**Background**

Small cosmetics makers fill bottles by hand until orders outgrow the bench, yet their batches are too short for an automatic line. They need a hand-loaded rotary filling and capping machine with a discharge conveyor. People put in the bottles and place the caps. The machine fills, tightens and delivers to packing. Buyers have a compressor and a fitter with ordinary tools. We expect to build 20 a year, at a middle price.

**Goals**

- At least 15 bottles a minute.
- First bottle: 40 ml, 32 mm across, 90 mm high with its 25 mm cap, 19 mm neck bore. Allow 0.2 kg a bottle.
- Dose settable from 25 to 90 ml, repeating within 1 ml. Later bottles may bring their own change parts.
- Water-thin liquids and thin lotions, with no drip between bottles.
- Closing torque settable from 0.4 to 1.2 N m.
- Filling and capping heights settable by at least 15 mm up and down, with no more than a hex key.
- At least 1.4 m of belt after set-down, carrying 20 kg when bottles back up.
- A packing surface for 30 kg beside the belt.

**Constraints**

- Floor space 3.1 by 1.7 m; height 2.0 m at any setting.
- Hand work and belt between 750 and 950 mm above the floor, for standing people.
- At most 350 kg. The cabinet must roll aside for cleaning.
- 220 V single phase, 1.5 kW; air at 5 bar.
- Indoor use, with spilled product and daily wiping. Surfaces that touch product must suit cosmetics and come apart for cleaning.
- Machine safety to ISO 12100, electrics to IEC 60204-1, and an emergency stop within reach of each operator.
- The maker is a small machine builder with general machining, sheet-metal, welding and assembly shops. Outside suppliers offer castings, mouldings, printed parts, extrusions, coatings and catalogue components.

---

## Three seconds a bottle

Fifteen a minute allows 4.0 s a bottle. Filling is the longest job:

- disc step, one camshaft turn at 93 rpm: 0.65 s
- nozzle down and up, 75 mm each way at 150 mm/s: 1.0 s
- needle open and shut, 9 mm each way at 100 mm/s: 0.18 s
- dose: 1.2 s

That makes 3.0 s, or about 20 a minute. At the same flow a 90 ml dose takes 2.7 s, which makes 4.5 s, or 13 a minute. Capping and transfer run alongside. The transfer head's strokes take 4 × 0.25 + 2 × 0.5 + 2 × 0.14 = 2.3 s, just inside the 2.4 s that the nozzle needs. At this pace I plan for two people, one loading and one placing caps.

There are seven jobs: load, sense the bottle, fill, place the cap, sense the cap, tighten, lift out. Eight stations hold them with one spare. On a 740 mm circle the pockets stand 2 × 370 × sin 22.5° = 283 mm apart, which leaves room for hands and tools.

| Choice | Taken | Alternative | Why it loses |
|---|---|---|---|
| Stations | 8 | 12 on the same circle | Pitch falls to 192 mm, and filling still sets the pace |
| Disc drive | Roller-cam indexer | Air ratchet and damper | Stopping 2.9 rad/s in 0.15 rad puts 10 m/s² on open bottles, against 6.8; it also needs a locking bolt |
| Inner tools | Fixed plate inside the pockets | Overhead gantry | Its legs stand where people load and cap |
| Dosing | Two 32 mm pumps | One 42 mm pump | The same 40 mm air cylinder gives 4.5 bar instead of 7.8, and a screw turn is 1.7 ml instead of 1.0 |
| Discharge | Lift out and over | Open pockets and a sweep rail | Open pockets cannot back the bottle against capping torque |

## Stepping open bottles without spilling

The disc is 800 mm across and 10 mm thick. With holders and 0.2 kg in each pocket its inertia is about 1.4 kg m². The cam moves 45° in 0.48 s. On a modified-sine curve the peak is 5.53 × 0.785 / 0.484² = 18.5 rad/s², which needs about 25 N m. The geared motor gives 10.4 N m × 270/45 = 62 N m on average over the step, and 62 / 1.76 = 35 N m where the disc moves fastest.

At the bottle, 18.5 × 0.37 = 6.8 m/s² tilts the liquid about 35°. A 40 ml fill stands near 59 mm and rises about 10 mm at the wall. The rim is at 88 mm.

The indexer has a fixed hollow centre with a 30 mm bore. One 8 mm air tube and two 7 mm cables rise through it to the valves and sensors on the fixed plate, so nothing crosses the rotating joint.

## A dose set by a screw

Two 32 mm pistons sweep 1.61 ml per millimetre together. A 25 mm stroke gives 40.2 ml. Strokes of 13 to 65 mm give 21 to 104 ml. A stop screw with a lock nut ends each suction stroke.

Each piston stops 0.5 mm above its floor, which drives out trapped air. Four M5 rods close the force loop of each pump: 628 N / (4 × 14.2 mm²) = 11 MPa. They screw into the shelf, which closes the loop under each pump, so the post below carries mainly weight. Undoing the rods opens the barrel for cleaning.

Both hoses join at one nozzle. Its PTFE needle tip seals on the upper edge of a 6 mm orifice, so shut-off is close to the outlet. The flow leaves at 33.5 ml/s / 28.3 mm² = 1.2 m/s. The 13 mm spout enters the 19 mm neck by 26 mm.

## Tightening without turning the bottle

A sprung magnetic clutch slips at 0.3 to 1.4 N m and passes 83 to 119 N of top load. The 32 mm through-rod cylinder gives 345 N.

The rubber insert has a cone at 40° to its axis. With friction near 0.7 it cannot lock on the cap, because tan 40° is 0.84. Once the cap has run down, about 95 N remains, and the cone passes 0.7 × 95 × 0.0125 / sin 40° = 1.3 N m.

A jaw reaches through a window in the holder and presses the bottle against the outer wall. It resists 150 N × 0.016 m × (0.6 + 0.2) = 1.9 N m.

The head overhangs its two 30 mm columns by 228 mm. At the highest setting 119 N bends them so that the chuck rises about 0.2 mm. Columns of 20 mm would give five times that. A Tr20 × 4 screw sets the height. Its 4° lead angle locks by friction, and a lever clamps it.

Under the disc, an acetal pad on a screwed anvil stands 0.3 mm clear. A 300 mm wide strip of disc would sag about 0.5 mm under the top load, so the pad catches it.

## Out of the pocket and onto the belt

The pocket is 29 mm deep. A 75 mm lift leaves 46 mm under the bottle, and a 150 mm reach sets it down 520 mm from the disc's centre. The slider bed extends under that point. Belt and disc are both 850 mm high, and the pocket floor is 3 mm thick, so the bottle drops 2.4 mm onto the belt's middle strip, which is 0.6 mm thick.

Table legs of 710 mm put the packing surface at 760 mm; legs 75 mm shorter would miss the lowest working height by 65 mm. Blocks 45 mm high lift the trays to 755 mm, as without them they would lie at 710 mm. A 90 mm bottle there reaches 845 mm, 5 mm above the disc's underside, so the trays begin 4 mm outside the disc and a 30 mm rim keeps the bottles off it.

When 20 kg of bottles back up, the belt rubs on both the bottles and the bed. At a friction of 0.3 that needs 2 × 60 N × 0.027 m = 3.2 N m. The belt gearmotor gives 8 N m through a 1:1 chain. Crowned rollers keep the belt on track, and rubber lagging improves the drive.

## Pieces for twenty machines a year

This volume does not repay moulds or casting patterns. Stock sections, flat blanks and simple set-ups suit it.

| Pieces | Material | Process and what it asks |
|---|---|---|
| Cabinet, table and conveyor frames | 6063-T6 profile | Sawn and drilled; square ends, screws in the slots |
| Panels, doors | DC01 steel | Laser-cut, bent, powder-coated; notched corners, masked earth points |
| Deck skin, trays, belt covers | Stainless 304 | Laser-cut, most bent; polished for wiping |
| Deck, disc, fixed plate | 6061-T6 plate | Routed; disc faced on both sides to run flat |
| Hub | C45 steel | Turned; bolt circles and dowel holes in one jig |
| Bottle holders | Acetal | Turned, with one milled window |
| Barrels, nozzle, needle | Stainless 316 | Turned or milled; threaded joints come apart |
| Pump pistons, needle tip | PTFE | Turned |
| Capper plates and carriage | 6061-T6 | Milled; related bores cut in one set-up |
| Spindle, chuck | Stainless 303 | Turned |
| Table top | Plywood | Routed and painted |

Indexer, motors, cylinders, valves, clutch, bearings, belt, chain and controls are bought.

## Lines that follow moving heads

Lines to the transfer head are tied out and back on the reach cylinder, then roll over in a loop. The capper's lines hang in a U from a column to the carriage. The needle's lines hang beside the nozzle post. The first two looms are laid out for a 30 mm bend radius. Product hoses and suction tubes stay above the deck, away from the controls.

## Building and servicing

1. Assemble the frame, floor, front panel and controls.
2. Fit the deck, indexer, disc and fixed plate.
3. Add the transfer head and nozzle, then table and conveyor, then pumps and capper. Dowels or key pins locate the transfer head, nozzle and capper.
4. Pipe and wire, then run every axis to both ends before closing the cabinet.

Rear doors open to the controls. Each corner has a foot and a 120 kg castor. To move the cabinet, unplug it, shut off and free its air and product lines, disconnect the conveyor's three cables and undo the four M6 screws that hold its brackets to the deck. Winding up the feet then lowers the cabinet onto its castors.

The conveyor then stands alone on two pairs of legs; with the far pair only, its near end would need a prop. The near pair stands clear of the table, and the conveyor's 29 kg or so act about 0.3 m beyond it. Feet 460 mm apart let it lean about 17° sideways before it falls, where 300 mm would leave 11°. Its sway is to be tested with the leg joints.

## Check against the brief

| Target | Verdict |
|---|---|
| 15 bottles a minute | About 20 calculated at 40 ml; hand pace and spilling to be tested. Missed at 90 ml, where the flow must rise from 33.5 to 42 ml/s and be tested for splashing |
| First bottle, 0.2 kg | Met: 33 mm pocket; grip friction 2 × 40 × 0.2 = 16 N against 2 N weight |
| Dose 25–90 ml | Met: 21–104 ml |
| Repeat within 1 ml; no drip; lotions | To be tested; suction will limit thicker products |
| Closing torque 0.4–1.2 N m | Clutch covers it; insert grip at 1.2 N m to be tested |
| Heights ±15 mm | Met: nozzle −20 to +39.8 mm with a hex key, capper −40 to +130 mm by hand |
| 1.4 m of belt, 20 kg | Length met: 1.61 m to the drive axis; load to be tested at the leg joints |
| Packing surface, 30 kg | Half a metre of the table lies clear beside the belt; designed for 300 N, to be load-tested |
| Floor space and height | Height met: 1.73 m with the capper at its highest; floor space 2.73 × 1.46 m as modelled, width to be checked with the light curtains |
| Working height | Met at the packing table (760 mm), the trays (755 mm), the belt (850 mm) and holder rims (882 mm), and only just where caps are placed (947 mm at the loose cap's top) |
| 350 kg, rolls aside | About 305 kg estimated without the guards below, to be weighed with them; castors total 480 kg |
| 220 V, 1.5 kW; 5 bar | Met: 4.5 A × 220 V ≈ 1.0 kVA; cylinders sized at 5 bar |
| Wiping, product contact, cleaning | Pumps and nozzle come apart; seal and hose grades to be confirmed. Resistance to spills and wiping isn't shown: motors, sensors and stop stations still need suitable IP ratings specified |
| Emergency stops | Met for the loader and the cap placer, with a stop within 0.5 m of each one's pocket, for a packer at the table, with the loader's stop about 0.4 m from the middle of its clear half, and for a packer at the belt's far end, who has a third stop beside the drive roller; the other two are about 1.7 m away or more |
| ISO 12100, IEC 60204-1 | Guarding missed; electrical tests to be done |
| Middle price | Not costed; bought parts and shop hours must be priced before release |

The main weakness is the open disc and capper. I kept them open for hand access, but the rim can push with 62 / 0.4 = 155 N on average over a step, and with more near the step's ends or before the inverter trips. The risk assessment and the guards below must be done before sale.

The conveyor's leg screws bridge open slots on washers, so they take only light tightening. Another bottle diameter needs new holders, fingers and clamp jaw.

The guards aren't in the model that follows, and they hold up its release. Put screens round the disc and each tool, with interlocked doors for wiping and setting, a tunnel over the belt that keeps hands from the gripper, and openings only where people load and cap. Light curtains there must stop the disc while a hand is inside; the inverter needs a safe-torque-off input for this, and the curtains' distance, worked out from the stopping time, may cost pace and width.

design.py (build123d, millimetres) builds the pieces and their assembly, and ends with product, the parts list, where each made piece names the folder of its shop programs. Its other words: bodies: what moves as one, the first standing still; joins: how the copies of a body hold; joints: a tree, each at 0 in the pose drawn; stops: copies that meet at the end of a range; couples: gears, screws, belts and cables; springs: their two ends; cables: drawn only; order: each copy with the way it comes from, and how far; show: about six seconds of the product at work; carries: the load of its use; yearly: how many are made in a year; spec: the ratings, loads, sizes and flows of such a product; drives: what moves each axis; tools: tool points with their payload; unit: two parts of one bought reducer or screw. Part 1 of 6:

FILE: design.py
"""Hand-loaded rotary filling and capping machine with a discharge conveyor."""

import functools
import math

from build123d import *


# Standards
PITCH = {3: 0.5, 4: 0.7, 5: 0.8, 6: 1, 8: 1.25, 10: 1.5, 12: 1.75, 16: 2}
CLEAR = {3: 3.4, 4: 4.5, 5: 5.5, 6: 6.6, 8: 9, 10: 11}
SINK = {4: 8, 5: 10, 6: 11, 8: 15, 10: 18}
G18, G14 = (9.73, 0.907), (13.16, 1.337)  # ISO 228 G1/8 and G1/4
CLINCH = {3: (4.2, 6.3, 1.5), 4: (5.4, 7.9, 2)}  # self-clinching nuts: hole, body, height
DOWEL, SMALL_DOWEL = 8, 6  # ISO 2338
BUTTON_HOLE, GLAND_HOLE, SMALL_GLAND_HOLE = 22.3, 20.3, 16.3  # IEC 60947-5-1, M20 and M16

# Cabinet
PROFILE, RAIL_H, LIP = 40, 80, 4.5  # slot 8 profile
SLIM, SLIM_LIP = 20, 1.8  # slot 6 profile, 20 x 40
DECK, DECK_W, DECK_T, SKIN = 700, 1100, 15, 1
FRAME, FRAME_LOW = 1040, 125
FRAME_TOP = DECK - SKIN - DECK_T
CORNER, FACE, SPAN = (FRAME - PROFILE) / 2, FRAME / 2, FRAME - 2 * PROFILE
RAIL_Z = (FRAME_LOW + RAIL_H / 2, FRAME_TOP - RAIL_H / 2)
JOINT_Z = [z + k * PROFILE / 2 for z in RAIL_Z for k in (-1, 1)]
PANEL_T, PANEL_RIM, PANEL_SCREW_Z = 1.2, 32, (-130, 130)
PANEL_H, PANEL_Z = FRAME_TOP - FRAME_LOW - 2 * RAIL_H - 2, (FRAME_TOP + FRAME_LOW) / 2
PANEL_W, SIDE_PANEL_SCREWS = SPAN - 0.6, [(x, z) for x in (-CORNER, CORNER) for z in PANEL_SCREW_Z]
FAN_AT, FAN_PITCH, NAMEPLATE_AT = (344, -108), 105, (393, 24)
GLANDS_AT = [(-420, -165), (-375, -165), (117, -165)]
REGULATOR_AT, REGULATOR_SCREWS, OUTLET_PITCH = (-330, -10), 50, 64  # outside on the left panel
AIR_UNIONS_AT, DUMP_GLAND_AT = [(REGULATOR_AT[0] + s * OUTLET_PITCH / 2, 130) for s in (-1, 1)], (-220, -10)
BOND_AT, DOOR_BOND_AT = (-100, -60), (190, 40)  # earth points, masked against the paint
DOOR_W, DOOR_RIM, DOOR_GAP, HINGE_Z = 475, 20, 3, (-120, 120)
HINGE_REACH, HINGE_T, HINGE_PITCH = 18.5, 5, 30
HINGE_X, DOOR_X = CORNER - HINGE_REACH, SPAN / 2 - DOOR_GAP - DOOR_W / 2
DOOR_LOCK_AT, DOOR_LOCK, DOOR_CAM = (45 - DOOR_W / 2, 162), (19, 16, 20), 45  # cam lock: thread, flats and length; its cam turns into the rail's slot
FOOT_PLATE_T, FOOT_AT, CASTOR_AT, CASTOR_PITCH = 12, (-35, -35), (-145, -45), 54
FOOT_PLATE_SCREWS, FLOOR_SCREW = [(-80, 0), (0, -65)], (-80, -60)
FLOOR_T = 1.5
TRAY_AT, TRAY, TRAY_T, TRAY_RIM, TRAY_RISE = (566, -45), (324, 530), 2, 30, 45  # the rim keeps bottles out from under the disc
TRAY_BAR, TRAY_SCREWS_X, TRAY_BARS_Y = (300, 30, 8), (-130, -66), (-200, 200)
STOPS_AT, STOP_BOX_SCREWS, STOP_BOX_LEAD = [(-475, -450), (335, 375)], [(13, -22), (13, 22)], (15, 0)  # the second, where the caps are put on
STOP_SCREWS, STOP_LEADS = [[(x + s * u, y + s * v) for (x, y), s in zip(STOPS_AT, (1, -1)) for u, v in points] for points in (STOP_BOX_SCREWS, [STOP_BOX_LEAD])]
ISOLATOR_AT, ISOLATOR_SCREWS = (190, 440), 60
DESK_AT, DESK, DESK_T, DESK_H, DESK_SLOPE, SCREEN_SCREWS = (-200, 460), (240, 176), 1.5, 62, 15, (210, 120)
DESK_FOOT_AT, DESK_FOOT_T, DESK_FOOT_SCREWS, DESK_SCREWS = (DESK_AT[0], 444), 3, 160, [(405, 18), (510, 18)]
INLET_AT, INLET_T, INLET_PITCH, INLET_H, INLET_SCREWS = (-420, 530), 2, 40, 28, [(-42, -24), (42, -24)]  # product inlets

# Controls
BOARD, BOARD_Y, BOARD_T, BOARD_RIM = (860, 420), 230, 2, 50
BOARD_Z = FRAME_LOW + FLOOR_T + BOARD[1] / 2
BOARD_BOLTS = [(x, BOARD_Y - 32) for x in (-330, 0, 330)]
STAY_Y, STAY_Z, STAY_T, STAY_FOOT = BOARD_Y - 28, 520, 3, 22
DIN_X, DIN_L, DIN_Z, DUCT_Z, DIN_SCREWS = -60, 680, (480, 300), 390, (-320, 0, 320)
MODULES = {  # rail, x, width, height, depth
    "Terminal strip": (0, -260, 240, 60, 62), "Plc": (0, -60, 130, 90, 75), "Spindle driver": (0, 60, 60, 90, 85), "Belt controller": (0, 140, 60, 90, 100),
    "Inverter": (0, 220, 72, 120, 130), "Breaker": (1, -340, 36, 90, 72), "Power supply": (1, -240, 55, 90, 100), "Safety relay": (1, -180, 22.5, 90, 110),
    "Contactor": (1, 140, 45, 90, 86)}
ENTRY, CONTACTOR_PITCH, EARTH_AT = 6, 50, (-360, 330)
ISLAND_AT, VALVE_PITCH = (360, 490), 14

# Index table
STATIONS, STATION_R = 8, 370
FILL_ANGLE, CAP_ANGLE, SENSE_ANGLE, CAP_SENSE_ANGLE = 90, -45, 135, 0
DISC_D, DISC_T, DISC_TOP = 800, 10, 850
HOLDER_SCREWS, HOLDER_H, BOTTLE_D, POCKET_D = 50, 32, 32, 33
WINDOW_X, WINDOW_Z = 12, 8  # the holder's inner side is cut away for the clamp
CLAMPED_R = STATION_R + (POCKET_D - BOTTLE_D) / 2
PLATE_D, PLATE_T, PLATE_TOP, PLATE_SPIGOT = 670, 12, 878, 60
CAM_Y, CAM_Z, CASE_H, CASE_W, CASE_Y = 80, 62, 120, 160, (-80, 150)
CASE_SCREWS = [(x, y) for x in (-65, 65) for y in (-65, 125)]
CASE_DOWELS = [(-65, -35), (65, 20)]
MOTOR_SCREWS, GEARBOX_T = [(CAM_Y + y, CAM_Z + z) for y in (-33, 33) for z in (-33, 33)], 88
TURRET_TOP, TURRET_SPIGOT, TURRET_PCD = 128, 76, 98
HUB_D, HUB_T, HUB_SPIGOT, HUB_PCD = 190, 12, 140, 166
CORE_TOP, CORE_D, CORE_BORE, CORE_PCD = 135, 56, 30, 44
FLAG_X, DWELL_Y, CAM_SHAFT = -106, 140, 20
DWELL_SCREWS = [(FLAG_X + x, DWELL_Y + 22) for x in (-12, 12)]
PAD_T, PAD_GAP, ANVIL_D, ANVIL_Z = 12, 0.3, 30, 714
POST_D, FLANGE_D, FLANGE_T, FLANGE_H, FLANGE_PCD = 40, 120, 10, 50, 100
POST_PLAY, POST_KEYWAY, KEY_PIN_R = 0.04, (6.04, 17.5), 18  # a pin in the keyway (width, floor) clocks all that sits on a post
SENSOR_R, SENSOR_OFF, SENSOR_POST, SENSOR_POST_D, POST_BORE = 285, 22, 225, 12, 12.1
COVER_Y, COVER_DEEP, COVER_T = 280, 80, 1.5
VALVE_COVER, SENSOR_COVER = (-75, 100, 200), (85, 120, 140)  # middle, width, height
COVER_SCREWS, COVER_UNIT_Z = 50, 60

# Dosing unit
DOSER_AT, DOSER, DOSER_T, DOSER_PLATE = (-352, -372), (90, 60), 3, 8
DOSER_SCREWS, SHELF_TOP, BUTTON_Z = (70, 90), 1088, (1018, 815)
DOSER_H = SHELF_TOP - DECK - 2 * DOSER_PLATE
DOSER_Z, DOSER_COVER_SCREWS = (SHELF_TOP + DECK) / 2, (-140, 140)
PUMPS = [(-238, -350), (-286, -282)]
PUMP_W, PUMP_BLOCK, TIE_PITCH = 60, 32, 46
BARREL_D, BARREL_L, BARREL_SPIGOT = 54, 144, 42
PUMP_BORE, PUMP_STROKE, DOSE_STROKE, LEAST_STROKE = 32, 65, 25, 13  # both pumps together give 21 to 104 ml; set to 40
DOSE_THREAD, DOSE_SET, DOSE_ROD_TOP, DOSE_NECK = (12, 1.25), PUMP_STROKE - DOSE_STROKE, 119, 182  # the screw on top ends the suction stroke
PUMP_TOP = SHELF_TOP + 2 * PUMP_BLOCK + BARREL_L
PUMP_FLOOR, PISTON_GAP, PISTON_L = SHELF_TOP + PUMP_BLOCK - 6, 0.5, 34  # every stroke ends this close to the floor and drives the air out
PISTON_Z = PUMP_FLOOR + PISTON_GAP + DOSE_STROKE
PISTON_ROD_L = PUMP_TOP - PUMP_BLOCK - DOSE_SET - PISTON_Z - PISTON_L
PISTON_SPIGOT, PISTON_PIN, PISTON_PIN_Z, PISTON_FLOAT = (12, 14), 4, -8, 0.3
PISTON_RINGS, OUTLET_Z, SUCTION_D = (6, 14), 15, 12
HOSE_D = 18

# Guided cylinders: width, thickness, body length, rod pitch, rod diameter, screw pitch, screw heights, tool screw pitch
LIFT = (62, 25, 143, 28, 10, 52, (45, 85), 48)
REACH = (83, 36, 200, 54, 12, 28, (130, 180), 30)
CLAMP = (54, 21, 80, 24, 8, 45, (25, 55), 40)
END_PLATE, END_GAP = 10, 2
LIFT_STROKE, REACH_STROKE, CLAMP_STROKE, NEEDLE_STROKE, FINGER_STROKE = 75, 150, 20, 9, 8
CLAMP_TRAVEL = 7.5  # the jaw meets the bottle with 12.5 of its stroke left; needle and fingers keep 1
RISER_T, JAW_T, JAW_NOSE, JAW_LOW, JAW_TOP, LINING = 5, 11, 20, DISC_TOP + WINDOW_Z + 2, 903, (19, 2)

# Nozzle station
NOZZLE_POST_Y, NOZZLE_POST_TOP, LIFT_Y, LIFT_Z = 475, 1250, 440, 1082
LIFT_CLAMP_H, LONG_SLIT, HEIGHT_SCREW_AT, HEIGHT_LEAD, HEIGHT_NUT_T, HEIGHT_NUT_PCD = 56, (2, 44), (-14, 50), 2, 3.5, 16  # Tr8 x 2
LIFT_CLAMP_Z, BRACKET_T, HEIGHT_BUSH, COLLAR_T, NOZZLE_RANGE = LIFT_Z + (sum(LIFT[6]) - LIFT_CLAMP_H) / 2, 25, 10, 9, (-20, 39.8)
NOZZLE_W, NOZZLE_H, NOZZLE_D, NOZZLE_L, LANTERN_H, INLET_Z = 44, 50, 18, 80, 35, 26
NOZZLE_THREAD, NOZZLE_BORE, SPOUT_D, ORIFICE = (14, 1), 10, 13, 6  # 40 ml in 1.2 s leave at 1.2 m/s
NOZZLE_Z = LIFT_Z - END_GAP - END_PLATE
NOZZLE_SCREWS, LANTERN_SCREWS, ARM_T = [(0, -15), (0, 15)], [(0, -14), (0, 14)], 10
NEEDLE_BODY, NEEDLE_PITCH, NEEDLE_OUT, NEEDLE_D = 45, 18, 13.8, 5
TIP_D, TIP_L, TIP_ANGLE = 7.5, 16, 30

# Transfer head
SADDLE_Z, SADDLE_T, CENTRE_POST_TOP, REACH_X, RAISE_Z = 1125, 25, 1215, 84, 1105
SADDLE_X = (52, 112)
CROSS_T, GRIPPER_PLATE_T, GRIPPER_H, JAW_H, FINGER_H, FINGER_X = 10, 12, 50, 10, 45, 29
GRIPPER_SCREWS, FINGER_SCREWS, SLIT_SCREW_Y, SLIT = 70, [(3, -7), (3, 7)], 32, (2, 32)
RAISE_Y = LIFT[1] / 2 - STATION_R
REACH_Y = RAISE_Y + CROSS_T + END_PLATE + END_GAP
REACH_Z = SADDLE_Z + SADDLE_T + REACH[1] / 2
GRIPPER_Z = RAISE_Z - END_GAP - END_PLATE - GRIPPER_PLATE_T

# Capper
STAND, COLUMN_PITCH, COLUMN_D, SEAT = (206, -490), 90, 30, 15
BASE_T, BASE_SCREWS = 25, (90, 72)
CARRIAGE_Z, TOP_Z, BEAM_T = 1150, 1355, 30
BUSH_D, BUSH_SEAT, BUSH_L = 40, 36, 45
LEAD_BUSH, NUT_SEAT, BALL_BUSH, QUILL_SEAT, CAP_SHAFT = 17, 30, 21, 32, 12
LEAD, LEAD_LOW, NUT_T, NUT_PCD, SLEEVE_L = 4, 1038, 10, 39, 70  # Tr20 x 4
THRUST_T, LOCK_T, LOCK_SCREWS, WHEEL_Z = 20, 30, 38, 1437
HEAD_Z, HEAD_T, GUIDE_H, YOKE_T, BRIDGE_Z, BRIDGE_T = 1232, 15, 100, 12, 1362, 15
GUIDE_PITCH, GUIDE_D, GUIDE_SEAT, GUIDE_SCREWS, BUSH_PILOT = 116, 12, 5, 64, 4
CAP_STROKE, CAP_BODY, CAP_PITCH, CAP_MOTOR_PITCH = 50, 94, 32.5, 66
QUILL_D, QUILL_L, QUILL_PCD, BEARING_SPAN, CLUTCH_L = 54, 87, 44, 40, 128
SPRING_Z, SPRING_TRAVEL = (-16, -48), 12  # wire 3, 46 across, 3 coils, 60 free: the top load is 83 to 119 N
CHUCK_D, CHUCK_L, INSERT_D, INSERT_L, INSERT_CONE, INSERT_ANGLE = 40, 30, 32, 12, (28, 14), 40
QUILL_Z = HEAD_Z - QUILL_L
HEIGHT_RANGE = (LEAD_LOW - 8 + SLEEVE_L - CARRIAGE_Z + NUT_T, TOP_Z - CARRIAGE_Z - BEAM_T - BUSH_L)

# Conveyor
BELT_W, BELT_T, BELT_TOP, ROLLER_D, ROLLER_L = 200, 2, 850, 50, 210
ROLLER_BORE, ROLLER_SEAT, AXLE_D, AXLE_BAR, KEY = 30, 34.98, 15, 19, (20, 5, 4.5)  # bearing 6202; length, width and floor of the keyway
DRIVE_Y, IDLER_Y = -2135, -455
TAKE_UP, TAKE_UP_END, CROWN, LAGGING_T = (-10, 24), 48, 1, 2  # the idler's travel is 2 % of the centres
ROLLER_Z = BELT_TOP - BELT_T - ROLLER_D / 2
STRIPS, STRIP_W, STRIP_T = (-62, 0, 62), 13, 0.6
INNER, BED_T, SPLICE_T, MOTOR_PLATE_T = 107, 1.5, 5, 5
OUTER = INNER + SLIM
SIDE_Y, SIDE_Z = (-2065, -530), BELT_TOP - BELT_T - BED_T - SLIM
SLOT_Z = (SIDE_Z - SLIM / 2, SIDE_Z + SLIM / 2)
CROSS_Y, BED_SCREWS_Y = (-2000, -1550, -1150, -620), (-2010, -1530, -1050, -570)
SPLICE, LEG_Y, LEG_LOW, LEG_SCREWS_Z, LEG_BAR = 15, (-1935, -1210), 55, (720, 770), (500, 40, 20)  # the second pair stands just clear of the table
LEG_FEET, TAIL_SCREWS = 460, [(80, SIDE_Y[1] + y) for y in (-10, 10)]
LEG_WASHER = (15, 5.3, 1)  # ISO 7093 M5: bridges the leg's slot
CHAIN_PITCH, TEETH, LINKS, CHAIN_ANGLE, CHAIN_X = 9.525, 15, 32, 34, -155  # ISO 606 06B
CHAIN_C = (LINKS - TEETH) * CHAIN_PITCH / 2
PINION = (CHAIN_C * math.sin(math.radians(CHAIN_ANGLE)), -CHAIN_C * math.cos(math.radians(CHAIN_ANGLE)))
GEARHEAD, GEARHEAD_PCD, SHAFT_OFF = 90, 104, 18
GUARD_X, GUARD_Y, GUARD_Z, GUARD_T = -167, (-33, 97), (-136, 30.5), 1.5
GUARD_SCREWS = [(-16, -115), (84, -28)]
GUARD_EDGE_SCREW, END_SCREWS, LEFT_COVER, COVER_STRIP = -115, 38, (33, 28), (43, 662)
END_PLATE_H, DRIVE_END = 54, 30  # the roller plates' height, and how far they reach past the drive roller's axis
COUNTER_Y, COUNTER_SCREWS, COUNTER_Z = -1070, 34, 890
STOP_PLATE_T, FAR_STOP_Z = 3, -64  # the packer's emergency stop hangs this far below the drive roller's axis

# Table
TABLE_AT, TABLE_TURN, TABLE, TABLE_T, TABLE_TOP = (-193, -877), 3, (945, 510), 15, 760
TABLE_LEGS, TABLE_LOW, TABLE_BRACE_Z, ANGLE_X = (850, 410), 35, 252, 340
TABLE_RAIL_Z = (TABLE_BRACE_Z, TABLE_TOP - TABLE_T - PROFILE / 2)

# Service loops of the moving axes
LOOP_R, TIE_W, TIE_T, TIE_HEAD = 30, 4.8, 1.3, (8, 6)  # bend radius of a loom; its cable ties
REACH_LOOM, REACH_LEGS, REACH_TIES_Y = (16, 12.4), 64, (-255, -230)  # the loom lies out and back on the reach cylinder
REACH_LOOM_Z = REACH_Z + (REACH[1] + REACH_LOOM[1]) / 2
REACH_LOOP_X, REACH_LOOP_Y, REACH_LOOP_Z = -30, REACH_TIES_Y[1] + REACH_STROKE + 15, 1245
CAPPER_LOOM_D, CAPPER_TIES_Z, CARRIAGE_WAY, CARRIAGE_WAY_D = 16, (995, 1015), (56, 100), 20
CAPPER_LOOP_Z = CAPPER_TIES_Z[0] - HEIGHT_RANGE[1] - 20
NOZZLE_LOOP_X, NOZZLE_LOOP_RISE = 70, 20

# Cable ways through the deck
GROMMETS = [(-272, -378), (262, -412), (260, 240), (-170, 270)]
GROMMET_D = 40
WAYS_THROUGH = {  # place, hole, and x, y, diameter of each cable in it
    "Pump grommet": ((*GROMMETS[0], DECK), GROMMET_D, [(7, -11, 6), (0, -13, 6), (-7, -11, 6), (-12, -6, 6), (12, -6, 3), (6, -4, 3), (1, -6, 3), (-4, -4, 3)]),
    "Capper grommet": ((*GROMMETS[1], DECK), GROMMET_D, [(7, 11, 6), (-3, 9, 6), (8, -4, 3), (2, -9, 3), (-11, 2, 7), (-9, -9, 4)]),
    "Carriage grommet": ((STAND[0] + CARRIAGE_WAY[0], STAND[1] + CARRIAGE_WAY[1], CARRIAGE_Z + BEAM_T), CARRIAGE_WAY_D, [(-3, -3.5, 6), (-3, 3.5, 6), (2.5, -6, 3), (2.5, 6, 3), (4, 0, 7)]),
    "Motor grommet": ((*GROMMETS[2], DECK), GROMMET_D, [(0, 0, 8)]),
    "Dwell grommet": ((*GROMMETS[3], DECK), GROMMET_D, [(0, 0, 4)]),
    "Centre grommet": ((0, 0, CENTRE_POST_TOP), CORE_BORE, [(-8, 0, 8), (2, 8, 7), (7, -5, 7)]),
    "Nozzle grommet": ((0, NOZZLE_POST_Y, NOZZLE_POST_TOP), CORE_BORE, [(-4, 1, 6), (-10, -3, 6), (4, 1, 6), (10, -3, 6), (3, -10, 3), (-3, -10, 3), (0, -5, 3)]),
    "Button grommet": ((*DOSER_AT, DECK + DOSER_PLATE), CORE_BORE, [(0, 8, 4), (-8, 0, 4)]),
    "Stop grommet": ((*STOP_LEADS[0], FRAME_TOP), 14, [(0, 0, 5)]),
    "Screen grommet": ((*DESK_FOOT_AT, FRAME_TOP), 16, [(0, 0, 6)]),
    "Mains grommet": ((*ISOLATOR_AT, FRAME_TOP), CORE_BORE, [(6, 0, 8), (-6, 0, 8)])}
CLIPS = [(-1, -700), (-1, -1110), (-1, -1310), (-1, -1700), (1, -620), (1, -900), (1, -1110), (1, -1310), (1, -1800)]  # side and place under the conveyor rails

X, Y, Z = Vector(1, 0, 0), Vector(0, 1, 0), Vector(0, 0, 1)
HERE, MIDDLE, SIDES = Location(), [(0, 0)], (-1, 1)
CUT = Mode.SUBTRACT
THREADS, PENDING = {}, []


def polar(radius, angle):
    return radius * math.cos(math.radians(angle)), radius * math.sin(math.radians(angle))


def ring(pcd, count, start=0):
    return [polar(pcd / 2, start + 360 * k / count) for k in range(count)]


def grid(dx, dy, at=(0, 0)):
    """Four corners, or two points if one pitch is 0."""
    return [(at[0] + x, at[1] + y) for x in sorted({-dx / 2, dx / 2}) for y in sorted({-dy / 2, dy / 2})]


def shifted(points, by):
    return [(x + by[0], y + by[1]) for x, y in points]


def on(at, way=Z, x=None):
    """A place whose z axis points along way."""
    return Location(Plane(origin=at, x_dir=x if x is not None else Y if abs(way.X) > 0.9 else X, z_dir=way))


def spots(points, level=0, way=Z, base=HERE):
    """Places on the face at that level which looks along way; points hold the two other coordinates."""
    lift = (lambda u, v: (level, u, v)) if way.X else (lambda u, v: (u, level, v)) if way.Y else (lambda u, v: (u, v, level))
    return [base * on(lift(u, v), way) for u, v in points]


CAP_AT = polar(CLAMPED_R, CAP_ANGLE)
TOOL = (CAP_AT[0] - STAND[0], CAP_AT[1] - STAND[1])
CLAMP_R = CLAMPED_R - BOTTLE_D / 2 - CLAMP_TRAVEL - JAW_T - END_PLATE - END_GAP
SENSOR_STANDS = [Rot(0, 0, angle) * Pos(SENSOR_R, SENSOR_OFF) for angle in (SENSE_ANGLE, CAP_SENSE_ANGLE)]
SENSOR_FOOT_SCREWS = ring(34, 4, 45)
CLAMP_SCREWS = [tuple(Vector(CLAMP_R - z, x * CLAMP[5] / 2).rotate(Axis.Z, CAP_ANGLE))[:2] for z in CLAMP[6] for x in SIDES]
SKIN_SCREWS = grid(2 * CORNER, DECK_W - 40) + grid(DECK_W - 40, 2 * CORNER + 30) + [(400, -530), (345, -385)]
STAY_SCREWS = grid(BOARD[0] + 2 * STAY_FOOT, 0, (0, STAY_Y))
FLANGE_DOWELS, BASE_DOWELS, CORE_DOWEL = ring(FLANGE_PCD, 2, 30), grid(0, BASE_SCREWS[1]), ring(CORE_PCD, 1)
STAND_DOWELS = shifted(FLANGE_DOWELS, (0, NOZZLE_POST_Y)) + shifted(BASE_DOWELS, STAND)
DECK_TAPS = {
    5: DWELL_SCREWS + SKIN_SCREWS + grid(DESK_FOOT_SCREWS, 0, DESK_FOOT_AT) + shifted(INLET_SCREWS, INLET_AT),
    6: [(s * (TRAY_AT[0] + x), TRAY_AT[1] + y) for s in SIDES for x in TRAY_SCREWS_X for y in TRAY_BARS_Y] + grid(*DOSER_SCREWS, DOSER_AT)
    + shifted(ring(FLANGE_PCD, 6), (0, NOZZLE_POST_Y)) + [(s * x, y) for s in SIDES for x, y in TAIL_SCREWS],
    8: grid(*BASE_SCREWS, STAND), 12: [CAP_AT]}
DECK_HOLES = {
    CLEAR[4]: STOP_SCREWS + grid(ISOLATOR_SCREWS, 0, ISOLATOR_AT), CLEAR[10]: CASE_SCREWS,
    14: STOP_LEADS, 16: [DESK_FOOT_AT], CORE_BORE: [(0, 0), (0, NOZZLE_POST_Y), DOSER_AT, ISOLATOR_AT], GROMMET_D: GROMMETS}
DECK_SCREWS = grid(700, 2 * CORNER) + grid(2 * CORNER, 700)


# Features

def piece(make):
    """Builds a piece once, and keeps the list of its threads."""
    @functools.cache
    @functools.wraps(make)
    def built():
        PENDING.clear()
        shape = make()
        THREADS[make.__name__] = list(PENDING)
        return shape
    return built


def block(x0, x1, y0, y1, z0, z1, mode=Mode.ADD):
    with Locations((min(x0, x1), min(y0, y1), min(z0, z1))):
        Box(abs(x1 - x0), abs(y1 - y0), abs(z1 - z0), align=Align.MIN, mode=mode)


def slab(width, depth, z0, z1, radius=3, at=(0, 0), plane=Plane.XY, mode=Mode.ADD):
    with BuildSketch(plane.offset(z0)) as outline:
        with Locations(at):
            RectangleRounded(width, depth, radius)
    extrude(outline.sketch, z1 - z0, dir=plane.z_dir, mode=mode)


def plate(corners, thickness, radius=0, plane=Plane.XY, mode=Mode.ADD):
    with BuildSketch(plane) as outline:
        Polygon(*corners, align=None)
        if radius:
            fillet(outline.vertices(), radius)
    extrude(outline.sketch, thickness, dir=plane.z_dir, mode=mode)


def turned(*steps, place=HERE, mode=Mode.ADD):
    """Revolves (diameter, z) corners about z; a third number breaks that corner."""
    points, corners = [Vector(s[0] / 2, s[1]) for s in steps], []
    for k, (step, point) in enumerate(zip(steps, points)):
        beside = (points[k - 1], points[(k + 1) % len(points)])
        corners += [point + (other - point).normalized() * step[2] for other in beside] if len(step) > 2 else [point]
    with BuildSketch(Plane(place * Plane.XZ.location)) as section:
        Polygon(*corners, align=None)
    revolve(section.sketch, Axis.Z.located(place), mode=mode)


def boss(d, length, places=(HERE,)):
    with Locations(*places):
        Cylinder(d / 2, length, align=(Align.CENTER, Align.CENTER, Align.MIN))


def hexagon(flats, z0, z1, mode=Mode.ADD):
    with BuildSketch(Plane.XY.offset(z0)) as outline:
        RegularPolygon(flats / 2, 6, major_radius=False)
    extrude(outline.sketch, z1 - z0, mode=mode)


def mill_flats(across, z0, z1, sides=SIDES):
    """Spanner flats that look along x."""
    for s in sides:
        block(s * across / 2, s * 40, -40, 40, z0, z1, CUT)


def drill(d, depth, places):
    with Locations(*places):
        Cylinder(d / 2, depth, align=(Align.CENTER, Align.CENTER, Align.MAX), mode=CUT)


def counterbore(m, sink, depth, places):
    drill(SINK[m], sink, places)
    drill(CLEAR[m], depth, places)


def thread(size, length, places, male=True):
    d, pitch = size if isinstance(size, tuple) else (size, PITCH[size])
    for place in places:
        ends = [[round(v, 3) for v in (place * Pos(0, 0, z)).position] for z in (0, -length)]
        PENDING.append({"male": male, "d": d, "pitch": pitch, "from": ends[0], "to": ends[1]})
    return d, pitch


def tap(size, depth, places, blind=False):
    """A tapped hole; a blind one is drilled three pitches deeper."""
    d, pitch = thread(size, depth, places, male=False)
    drill(d, depth, places)
    if blind:
        drill(round(d - pitch + 0.01, 1), depth + 3 * pitch, places)


def flange(a, b, height, t):
    """A right-angled flange, inside radius t, bent up from the edge a-b of a sheet on z = 0 that lies left of that edge."""
    along = Vector(b) - Vector(a)
    out = along.normalized().cross(Z)
    with BuildSketch(Plane(origin=Vector(b), x_dir=out, z_dir=-along)) as section:
        with Locations((0, 2 * t)):
            Circle(2 * t)
            Circle(t, mode=CUT)
        Rectangle(2 * t, 2 * t, align=Align.MIN, mode=Mode.INTERSECT)
        with Locations((t, 2 * t)):
            Rectangle(t, height - 2 * t, align=Align.MIN)
    extrude(section.sketch, along.length, dir=-along.normalized())


def pan(width, depth, t, left=0, right=0, front=0, back=0, at=(0, 0), short=0):
    """A sheet of these outside sizes with flanges of the given heights; where two meet, the corner is notched."""
    x0, x1 = at[0] - width / 2 + 2 * t * bool(left), at[0] + width / 2 - 2 * t * bool(right)
    y0, y1 = at[1] - depth / 2 + 2 * t * bool(front), at[1] + depth / 2 - 2 * t * bool(back)
    block(x0, x1, y0, y1, 0, t)
    u0, u1, v0, v1 = x0 + short * bool(left), x1 - short * bool(right), y0 + short * bool(front), y1 - short * bool(back)
    for height, a, b in ((front, (u0, y0), (u1, y0)), (right, (x1, v0), (x1, v1)), (back, (u1, y1), (u0, y1)), (left, (x0, v1), (x0, v0))):
        if height:
            flange(a, b, height, t)


@functools.cache
def profile_section(size, cells):
    """T-slot profile, one cell wide along x and one or two along y."""
    half = [(4.1, 0), (4.1, LIP), (10, LIP), (10, 8), (5.8, 12.2)] if size == PROFILE else [(3.1, 0), (3.1, SLIM_LIP), (5.8, SLIM_LIP), (5.8, 3), (2.7, 6.1)]
    groove = [(u, size / 2 - v) for u, v in half[::-1]] + [(-u, size / 2 - v) for u, v in half]
    with BuildSketch() as section:
        RectangleRounded(size, size * cells, size * 0.075)
        for _, y in grid(0, size * (cells - 1)):
            with Locations((0, y)):
                Circle(3.4 if size == PROFILE else 2.1, mode=CUT)
                for angle in [90, 270] + [0] * (y >= 0) + [180] * (y <= 0):
                    Polygon(*groove, align=None, rotation=angle, mode=CUT)
        if size == PROFILE:
            with Locations(*grid(size - 10, size * cells - 10)):
                RectangleRounded(6, 6, 1, mode=CUT)
        if cells == 2:
            void = [(18, 8), (10, 8), (5.8, 12.2)] if size == PROFILE else [(8, 2.5), (6.3, 2.5), (2.7, 6.1)]
            right = [(u, -v) for u, v in void[::-1]] + void
            Polygon(*right, *[(-u, -v) for u, v in right], align=None, mode=CUT)
    return section.sketch


def profile(length, size=PROFILE, cells=1, z=0):
    extrude(Pos(0, 0, z) * profile_section(size, cells), length, dir=Z)


def tap_ends(m, depth, length, points=MIDDLE, blind=False):
    tap(m, depth, spots(points, length) + spots(points, 0, -Z), blind)


def slit_clamp(height, screws, slit=SLIT):
    """The bore for a post, slit to the rear, with M8 screws across the slit and a hole for the key pin."""
    turned((0, 0), (POST_D + 1, 0), (POST_D, 0.5), (POST_D, height - 0.5), (POST_D + 1, height), (0, height), mode=CUT)
    block(-slit[0] / 2, slit[0] / 2, POST_D / 2 - 2, POST_D / 2 - 2 + slit[1], 0, height, CUT)
    drill(CLEAR[8], 32, spots([(SLIT_SCREW_Y, z) for z in screws], 32, X))
    tap(8, 31, spots([(SLIT_SCREW_Y, z) for z in screws], -32, -X))
    drill(SMALL_DOWEL, 16, spots([(0, height / 2)], -32, -X))


# Cabinet

@piece
def make_cabinet_post():
    with BuildPart() as post:
        profile(FRAME_TOP - FRAME_LOW)
        tap_ends(8, 16, FRAME_TOP - FRAME_LOW)
        for way in (X, Y):  # key holes for the joint screws
            drill(7, PROFILE, spots([(0, z - FRAME_LOW) for z in JOINT_Z], PROFILE / 2, way))
    return post.part


@piece
def make_cabinet_rail():
    with BuildPart() as rail:
        profile(SPAN, cells=2)
        tap_ends(8, 20, SPAN, grid(0, PROFILE))
    return rail.part


@piece
def make_foot_plate():
    with BuildPart() as foot:
        slab(210, 105, 0, FOOT_PLATE_T, 5, (-85, -32.5))
        drill(CLEAR[8], FOOT_PLATE_T, spots(MIDDLE, FOOT_PLATE_T))
        drill(CLEAR[6], FOOT_PLATE_T, spots(FOOT_PLATE_SCREWS, FOOT_PLATE_T))
        tap(16, FOOT_PLATE_T, spots([FOOT_AT], FOOT_PLATE_T))
        tap(6, FOOT_PLATE_T, spots(grid(CASTOR_PITCH, CASTOR_PITCH, CASTOR_AT) + [FLOOR_SCREW], FOOT_PLATE_T))
    return foot.part


FLOOR_SCREWS = grid(2 * (CORNER + FLOOR_SCREW[0]), 2 * (CORNER + FLOOR_SCREW[1]))


@piece
def make_floor_sheet():
    width, notch = SPAN - 4, 30
    with BuildPart() as floor:
        pan(width, width, FLOOR_T, 25, 25, 25, 25, short=notch - 2 * FLOOR_T)
        with Locations(*grid(width, width)):
            Box(2 * notch, 2 * notch, 4 * FLOOR_T, mode=CUT)
        drill(CLEAR[6], FLOOR_T, spots(FLOOR_SCREWS + BOARD_BOLTS, FLOOR_T))
    return floor.part


def side_panel():
    """Its ends lie on the posts and are screwed from outside."""
    pan(SPAN - 4, PANEL_H, PANEL_T, front=15, back=15)
    slab(2 * CORNER + 30, PANEL_H - 16, 0, PANEL_T, 5)
    drill(CLEAR[6], PANEL_T, spots(SIDE_PANEL_SCREWS, PANEL_T))
    drill(CLEAR[5], PANEL_T, spots(inside([BOND_AT]), PANEL_T))


def inside(points):
    """A panel's outer face lies on z = 0; seen from outside, x runs to the left."""
    return [(-x, y) for x, y in points]


@piece
def make_front_panel():
    with BuildPart() as front:
        pan(PANEL_W, PANEL_H, PANEL_T, PANEL_RIM, PANEL_RIM, 15, 15)
        drill(CLEAR[6], PANEL_W, spots([(y, PROFILE / 2) for y in PANEL_SCREW_Z], PANEL_W / 2, X))
        drill(114, PANEL_T, spots(inside([FAN_AT]), PANEL_T))
        drill(CLEAR[4], PANEL_T, spots(inside(grid(FAN_PITCH, FAN_PITCH, FAN_AT)), PANEL_T))
        drill(GLAND_HOLE, PANEL_T, spots(inside(GLANDS_AT), PANEL_T))
        drill(CLEAR[5], PANEL_T, spots(inside([BOND_AT]), PANEL_T))
    return front.part


@piece
def make_left_panel():
    with BuildPart() as left:
        side_panel()
        drill(SMALL_GLAND_HOLE, PANEL_T, spots(inside(AIR_UNIONS_AT + [DUMP_GLAND_AT]), PANEL_T))
        drill(CLEAR[4], PANEL_T, spots(inside(grid(REGULATOR_SCREWS, 0, REGULATOR_AT)), PANEL_T))
    return left.part


@piece
def make_right_panel():
    with BuildPart() as right:
        side_panel()
    return right.part


DOOR_KNOB_X = DOOR_LOCK_AT[0]


@piece
def make_door():
    with BuildPart() as door:
        pan(DOOR_W, PANEL_H - 2, PANEL_T, DOOR_RIM, DOOR_RIM, DOOR_RIM, DOOR_RIM)
        screws = [p for z in HINGE_Z for p in grid(0, HINGE_PITCH, (HINGE_X - HINGE_REACH - DOOR_X, z))]
        drill(CLEAR[6], PANEL_T, spots(screws + [(DOOR_KNOB_X, 0)], PANEL_T))
        drill(CLEAR[5], PANEL_T, spots([DOOR_BOND_AT], PANEL_T))
        with BuildSketch():  # the lock's cut-out, and the air outlet
            with Locations(DOOR_LOCK_AT):
                Circle(DOOR_LOCK[0] / 2 + 0.1)
                Rectangle(DOOR_LOCK[1] + 0.2, 2 * DOOR_LOCK[0], mode=Mode.INTERSECT)
            with Locations((0, 120)), GridLocations(110, 14, 2, 5):
                SlotOverall(90, 5)
        extrude(amount=PANEL_T, mode=CUT)
    return door.part


@piece
def make_rating_plate():
    with BuildPart() as rating:
        slab(100, 80, 0, 0.8)
    return rating.part


def on_board(points):
    return [(x, z - BOARD_Z) for x, z in points]


def island_width(valves):
    return valves * VALVE_PITCH + 24


DIN_HOLES = [(DIN_X + x, z) for z in (*DIN_Z, DUCT_Z) for x in DIN_SCREWS]
AIR_HOLES = grid(island_width(5) - 12, 0, ISLAND_AT)


@piece
def make_control_plate():
    with BuildPart() as board:
        pan(*BOARD, BOARD_T, BOARD_RIM, BOARD_RIM, BOARD_RIM)
        drill(CLINCH[4][0], BOARD_T, spots(on_board(DIN_HOLES + AIR_HOLES), 0, -Z))
        drill(CLEAR[6], BOARD_T, spots([(x, BOARD_Y - y) for x, y in BOARD_BOLTS], -BOARD[1] / 2, -Y))
        drill(CLEAR[6], BOARD[0], spots([(STAY_Z - BOARD_Z, BOARD_Y - STAY_Y)], BOARD[0] / 2, X))
    return board.part


@piece
def make_plate_stay():  # ties the control plate to the deck
    drop = FRAME_TOP - STAY_Z
    with BuildPart() as stay:
        pan(40, 36, STAY_T, front=drop + 15, at=(0, 18))
        drill(CLEAR[6], STAY_T, spots([(0, STAY_FOOT)], STAY_T))
        with BuildSketch(Plane.XZ):
            with Locations((0, drop)):
                SlotCenterToCenter(4, CLEAR[6], rotation=90)
        extrude(amount=-STAY_T, mode=CUT)
    return stay.part


@piece
def make_deck_plate():
    width = DECK_W - 5
    with BuildPart() as deck:
        slab(width, width, 0, DECK_T, 5)
        counterbore(8, 9, DECK_T, spots(grid(2 * CORNER, 2 * CORNER), DECK_T))
        counterbore(6, 9, DECK_T, spots(DECK_SCREWS, DECK_T))
        for m, points in DECK_TAPS.items():
            tap(m, DECK_T, spots(points, DECK_T))
        for d, points in DECK_HOLES.items():
            drill(d, DECK_T, spots(points, DECK_T))
        drill(DOWEL, DECK_T, spots(CASE_DOWELS + STAND_DOWELS, DECK_T))
        tap(5, DECK_T, spots([EARTH_AT], DECK_T))
        tap(6, DECK_T, spots(STAY_SCREWS, DECK_T))
    return deck.part


@piece
def make_deck_skin():
    """Drawn face down."""
    with BuildPart() as skin:
        pan(DECK_W, DECK_W, SKIN, 25, 25, 25, 25)
        for d, points in [*DECK_TAPS.items(), *DECK_HOLES.items(), (DOWEL, CASE_DOWELS + STAND_DOWELS)]:
            drill(math.ceil(d) + 1, SKIN, spots([(x, -y) for x, y in points], SKIN))
    return skin.part


@piece
def make_tray():
    with BuildPart() as tray:
        edge, end = 2 * TRAY_T - TRAY[0] / 2, TRAY[1] / 2 - 8
        slab(TRAY[0] - 2 * TRAY_T, TRAY[1], 0, TRAY_T, 8, (TRAY_T, 0))
        flange((edge, end), (edge, -end), TRAY_RIM, TRAY_T)
        drill(CLEAR[6], TRAY_T, spots([(x, y) for x in TRAY_SCREWS_X for y in TRAY_BARS_Y], TRAY_T))
    return tray.part


@piece
def make_tray_block():
    with BuildPart() as riser_block:
        slab(100, TRAY_BAR[1], 0, TRAY_RISE, 5, (sum(TRAY_SCREWS_X) / 2, 0))
        drill(CLEAR[6], TRAY_RISE, spots([(x, 0) for x in TRAY_SCREWS_X], TRAY_RISE))
    return riser_block.part


@piece
def make_tray_bar():
    with BuildPart() as bar:
        slab(*TRAY_BAR[:2], 0, TRAY_BAR[2], 5)
        drill(CLEAR[6], TRAY_BAR[2], spots([(x, 0) for x in TRAY_SCREWS_X], TRAY_BAR[2]))
    return bar.part


SCREEN_FACE = Pos(*DESK_AT, DESK_H) * Rot(0, 0, 180) * Rot(DESK_SLOPE, 0, 0)


def desk_screws(width, base=HERE):
    return [p for s in SIDES for p in spots(DESK_SCREWS, DESK_AT[0] + s * width / 2, s * X, base)]


@piece
def make_screen_desk():  # drawn face down
    slope, deck = math.radians(DESK_SLOPE), (SCREEN_FACE * Rot(0, 180, 0)).inverse()
    low, high = [math.floor((DESK_H + s * DESK[1] / 2 * math.sin(slope)) / math.cos(slope) - 1) for s in SIDES]
    with BuildPart() as desk:
        pan(*DESK, DESK_T, high + 2, high + 2, low, high)
        slab(DECK_W, 2 * DECK_W, -DESK_H, 0.5, plane=Plane(deck), mode=CUT)
        slab(192, 138, 0, DESK_T, 1, mode=CUT)  # 7 inch touch screen
        drill(CLEAR[4], DESK_T, spots(grid(*SCREEN_SCREWS), DESK_T) + desk_screws(DESK[0], deck))
    return desk.part


@piece
def make_desk_foot():
    width = DESK[0] - 2 * DESK_T
    with BuildPart() as foot:
        pan(width, 150, DESK_FOOT_T, 28, 28)
        drill(60, DESK_FOOT_T, spots(MIDDLE, DESK_FOOT_T))
        drill(CLEAR[5], DESK_FOOT_T, spots(grid(DESK_FOOT_SCREWS, 0), DESK_FOOT_T))
        tap(4, DESK_FOOT_T, desk_screws(width, Pos(*DESK_FOOT_AT).inverse()))
    return foot.part


@piece
def make_inlet_bracket():
    with BuildPart() as bracket:
        pan(104, 36, INLET_T, back=INLET_H + 20, at=(0, -18))
        drill(CLEAR[5], INLET_T, spots(INLET_SCREWS, INLET_T))
        drill(GLAND_HOLE, INLET_T, spots(grid(INLET_PITCH, 0, (0, INLET_H)), 0, Y))
    return bracket.part


# Index table

@piece
def make_drip_shield():  # drawn face down; its skirts guard the timing flag
    with BuildPart() as shield:
        pan(208, 260, SKIN, left=CASE_H - 4, front=40, back=CASE_H - 4, at=(-26, 12 - sum(CASE_Y) / 2))
        drill(124, SKIN, spots(MIDDLE, SKIN))
        drill(CLEAR[6], SKIN, spots([(x, -y) for x, y in CASE_SCREWS], SKIN))
    return shield.part


@piece
def make_timing_flag():
    with BuildPart() as flag:
        plate([(-18, -18), (18, -18), (18, 10), (9, 34), (-9, 34), (-18, 10)], 12, 5)
        drill(CAM_SHAFT, 12, spots(MIDDLE, 12))
        tap(5, 10, spots([(0, 6)], -18, -Y))
    return flag.part


@piece
def make_dwell_bracket():
    with BuildPart() as bracket:
        pan(40, 34, 3, front=CAM_Z + 16, at=(0, 17))
        drill(CLEAR[5], 3, spots(shifted(DWELL_SCREWS, (-FLAG_X, -DWELL_Y)), 3))
        tap((12, 1), 3, spots([(0, CAM_Z)], 0, -Y))
    return bracket.part


@piece
def make_hub():
    top = HUB_T + DISC_T - 1
    with BuildPart() as hub:
        turned((TURRET_SPIGOT, 0, 1), (HUB_D, 0, 1), (HUB_D, HUB_T, 1), (HUB_SPIGOT - 0.4, HUB_T), (HUB_SPIGOT - 0.4, top, 1),
               (116, top, 0.5), (116, top - 9), (TURRET_SPIGOT, top - 9))
        drill(CLEAR[8], top, spots(ring(TURRET_PCD, 6), top))
        tap(8, HUB_T, spots(ring(HUB_PCD, 6), HUB_T))
        drill(DOWEL, top, spots(ring(TURRET_PCD, 1, 30) + ring(HUB_PCD, 2, 30), top))
    return hub.part


def holder_places(z=0):
    return [Rot(0, 0, 360 * k / STATIONS) * Pos(STATION_R, 0, z) for k in range(STATIONS)]


@piece
def make_disc():
    with BuildPart() as disc:
        boss(DISC_D, DISC_T)
        drill(HUB_SPIGOT, DISC_T, spots(MIDDLE, DISC_T))
        drill(CLEAR[8], DISC_T, spots(ring(HUB_PCD, 6), DISC_T))
        drill(DOWEL, DISC_T, spots(ring(HUB_PCD, 2, 30), DISC_T))
        tap(5, DISC_T, [p for holder in holder_places() for p in spots(grid(0, HOLDER_SCREWS), DISC_T, base=holder)])
    return disc.part


HOLDER_WINDOW = (2 * WINDOW_X, WINDOW_Z, HOLDER_H, [-1])


@piece
def make_bottle_holder():
    with BuildPart() as holder:
        turned((8, 0), (60, 0, 0.5), (60, 6, 0.5), (40, 6), (40, HOLDER_H, 0.5), (POCKET_D, HOLDER_H, 1.5), (POCKET_D, 3), (8, 3))
        mill_flats(*HOLDER_WINDOW)
        drill(CLEAR[5], 6, spots(grid(0, HOLDER_SCREWS), 6))
    return holder.part


ANVIL_H = DISC_TOP - DISC_T - PAD_GAP - PAD_T - ANVIL_Z


@piece
def make_anvil():
    with BuildPart() as anvil:
        turned((0, -30), (12, -30, 1.2), (12, -3.5), (9.5, -3.5), (9.5, 0), (ANVIL_D, 0, 1), (ANVIL_D, ANVIL_H, 1), (0, ANVIL_H))
        thread(12, 26.5, spots(MIDDLE, -30, -Z))  # sets the gap under the disc
        drill(6, ANVIL_D, spots([(0, 40)], ANVIL_D / 2, X))
        tap(5, 12, spots(MIDDLE, ANVIL_H), True)
    return anvil.part


@piece
def make_anvil_pad():
    with BuildPart() as pad:
        turned((0, 0), (34, 0, 0.5), (34, PAD_T, 2), (0, PAD_T))
        counterbore(5, 6, PAD_T, spots(MIDDLE, PAD_T))
    return pad.part


@piece
def make_centre_column():
    top = PLATE_TOP - PLATE_T - DECK - CORE_TOP
    with BuildPart() as column:
        turned((CORE_BORE, -3, 0.5), (33.96, -3, 0.5), (33.96, 0), (CORE_D, 0), (CORE_D, 17), (FLANGE_D, 17, 0.5), (FLANGE_D, top, 0.5),
               (PLATE_SPIGOT - 0.04, top), (PLATE_SPIGOT - 0.04, top + 5, 0.5), (CORE_BORE, top + 5, 0.5))
        counterbore(6, 16, top + 5, spots(ring(CORE_PCD, 4, 45), top + 5))
        tap(6, top - 17, spots(ring(FLANGE_PCD, 6), top))
        drill(DOWEL, top - 17, spots(FLANGE_DOWELS, top))
        drill(SMALL_DOWEL, top + 5, spots(CORE_DOWEL, top + 5))
    return column.part


def cover_feet(cover):
    return grid(COVER_SCREWS, 0, (cover[0], COVER_Y - 62))


@piece
def make_fixed_plate():
    with BuildPart() as fixed:
        boss(PLATE_D, PLATE_T)
        drill(PLATE_SPIGOT, PLATE_T, spots(MIDDLE, PLATE_T))
        drill(CLEAR[6], PLATE_T, spots(ring(FLANGE_PCD, 6), PLATE_T))
        drill(DOWEL, PLATE_T, spots(FLANGE_DOWELS, PLATE_T))
        tap(4, PLATE_T, [p for stand in SENSOR_STANDS for p in spots(SENSOR_FOOT_SCREWS, PLATE_T, base=stand)])
        tap(4, PLATE_T, spots(CLAMP_SCREWS, PLATE_T))
        tap(5, PLATE_T, spots(cover_feet(VALVE_COVER) + cover_feet(SENSOR_COVER), PLATE_T))
    return fixed.part


FLANGE_SET_Z, FLANGE_PIN_Z = (22, 40), 30


@piece
def make_post_flange():
    with BuildPart() as foot:
        turned((CORE_BORE, 0, 1), (FLANGE_D, 0, 0.5), (FLANGE_D, FLANGE_T, 1), (60, FLANGE_T), (60, FLANGE_H, 1), (POST_D, FLANGE_H, 1), (POST_D, FLANGE_T), (CORE_BORE, FLANGE_T))
        drill(CLEAR[6], FLANGE_T, spots(ring(FLANGE_PCD, 6), FLANGE_T))
        tap(8, 12, spots([(0, z) for z in FLANGE_SET_Z], 30, Y))
        drill(DOWEL, FLANGE_T, spots(FLANGE_DOWELS, FLANGE_T))
        drill(SMALL_DOWEL, 12, spots([(0, FLANGE_PIN_Z)], -30, -X))
    return foot.part


def tube(d, bore, length):
    with BuildPart() as sleeve:
        boss(d, length)
        drill(bore, length, spots(MIDDLE, length))
    return sleeve.part


def keyed_post(length):
    width, floor = POST_KEYWAY
    with BuildPart() as post:
        boss(POST_D - POST_PLAY, length)
        drill(CORE_BORE, length, spots(MIDDLE, length))
        block(-floor, -POST_D, -width / 2, width / 2, 0, length, CUT)
    return post.part


@piece
def make_centre_post():
    return keyed_post(CENTRE_POST_TOP - PLATE_TOP - FLANGE_T)


@piece
def make_nozzle_post():
    return keyed_post(NOZZLE_POST_TOP - DECK - FLANGE_T)


def cover_screws(height):
    return [(30, 11), (height - 30, 11)]

def cover_back(width, height):
    """Back, floor and roof of a box; x across, y up, z toward the front."""
    width, deep = width - 2 * COVER_T, COVER_DEEP - 2 * COVER_T
    with BuildPart() as back:
        pan(width, height, COVER_T, 18, 18, deep, deep, (0, height / 2))
        drill(CLEAR[5], COVER_T, spots(grid(COVER_SCREWS, 0, (0, 62)), 0, -Y))
        slab(80, 40, -height, COVER_T - height, 8, (0, 30), Plane.XZ, CUT)  # tubes and leads leave here
        for s in SIDES:
            drill(CLINCH[3][0], COVER_T, spots(cover_screws(height), s * width / 2, s * X))
        drill(CLEAR[4], COVER_T, spots(grid(island_width(4) - 12, 0, (0, COVER_UNIT_Z)), COVER_T))
    return back.part


def cover_hood(width, height):
    with BuildPart() as hood:
        pan(width, height, COVER_T, COVER_DEEP, COVER_DEEP, at=(0, height / 2))
        drill(CLEAR[3], width, spots([(y, COVER_DEEP - z) for y, z in cover_screws(height)], width / 2, X))
    return hood.part


@piece
def make_valve_box():
    return cover_back(*VALVE_COVER[1:])


@piece
def make_valve_hood():
    return cover_hood(*VALVE_COVER[1:])


@piece
def make_sensor_box():
    return cover_back(*SENSOR_COVER[1:])


@piece
def make_sensor_hood():
    return cover_hood(*SENSOR_COVER[1:])


@piece
def make_sensor_foot():
    with BuildPart() as foot:
        turned((POST_BORE, 0), (44, 0, 0.5), (44, 6, 0.5), (24, 6), (24, 28, 1), (POST_BORE, 28))
        drill(CLEAR[4], 6, spots(SENSOR_FOOT_SCREWS, 6))
        tap(5, 7, spots([(0, 20)], 12, X))
    return foot.part


@piece
def make_sensor_post():
    with BuildPart() as post:
        turned((0, 0), (SENSOR_POST_D, 0, 1), (SENSOR_POST_D, SENSOR_POST, 1), (0, SENSOR_POST))
    return post.part


@piece
def make_sensor_clamp():
    with BuildPart() as clamp:
        slab(50, 24, 0, 22, 3, (10, 0))
        drill(POST_BORE, 22, spots(MIDDLE, 22))
        tap(6, 10, spots([(0, 11)], -15, -X))
        tap((12, 1), 24, spots([(SENSOR_OFF, 11)], 12, Y))
    return clamp.part


@piece
def make_clamp_riser():
    with BuildPart() as riser:
        slab(CLAMP[0] + 8, 50, 0, RISER_T, 3, (0, sum(CLAMP[6]) / 2))
        drill(CLEAR[5], RISER_T, spots([p for z in CLAMP[6] for p in grid(CLAMP[5], 0, (0, z))], RISER_T))
    return riser.part


JAW_FLATS, JAW_SINK = (JAW_NOSE, 0, DISC_TOP + HOLDER_H + 2 - JAW_LOW), 6


@piece
def make_clamp_jaw():  # its nose reaches into the holder and presses the bottle's heel against the far wall
    height, depth = JAW_TOP - JAW_LOW, JAW_T + LINING[1]
    with BuildPart() as jaw:
        slab(CLAMP[0], depth, 0, height, 1, (0, depth / 2))
        drill(BOTTLE_D + 2 * LINING[1], height, spots([(0, JAW_T + BOTTLE_D / 2)], height))
        mill_flats(*JAW_FLATS)
        counterbore(5, JAW_SINK, depth, spots(grid(CLAMP[7], 0, (0, PLATE_TOP + RISER_T + CLAMP[1] / 2 - JAW_LOW)), depth, Y))
    return jaw.part


# Dosing unit

@piece
def make_doser_foot():
    with BuildPart() as foot:
        slab(DOSER[0] + 14, DOSER_SCREWS[1] + 20, 0, DOSER_PLATE, 5)
        drill(CLEAR[6], DOSER_PLATE, spots(grid(*DOSER_SCREWS), DOSER_PLATE))
        drill(CORE_BORE, DOSER_PLATE, spots(MIDDLE, DOSER_PLATE))
    return foot.part


@piece
def make_doser_post():
    with BuildPart() as post:
        pan(DOSER[0], DOSER_H, DOSER_T, DOSER[1], DOSER[1])
        drill(BUTTON_HOLE, DOSER_T, spots([(0, z - DOSER_Z) for z in BUTTON_Z], DOSER_T))
        for s in SIDES:
            tap(3, DOSER_T, spots([(y, DOSER[1] - 10) for y in DOSER_COVER_SCREWS], s * DOSER[0] / 2, s * X))
    return post.part


@piece
def make_doser_cover():
    width = DOSER[0] + 2 * COVER_T
    with BuildPart() as cover:
        pan(width, DOSER_H - 12, COVER_T, 22, 22)
        drill(CLEAR[3], width, spots([(y, 13) for y in DOSER_COVER_SCREWS], width / 2, X))
    return cover.part
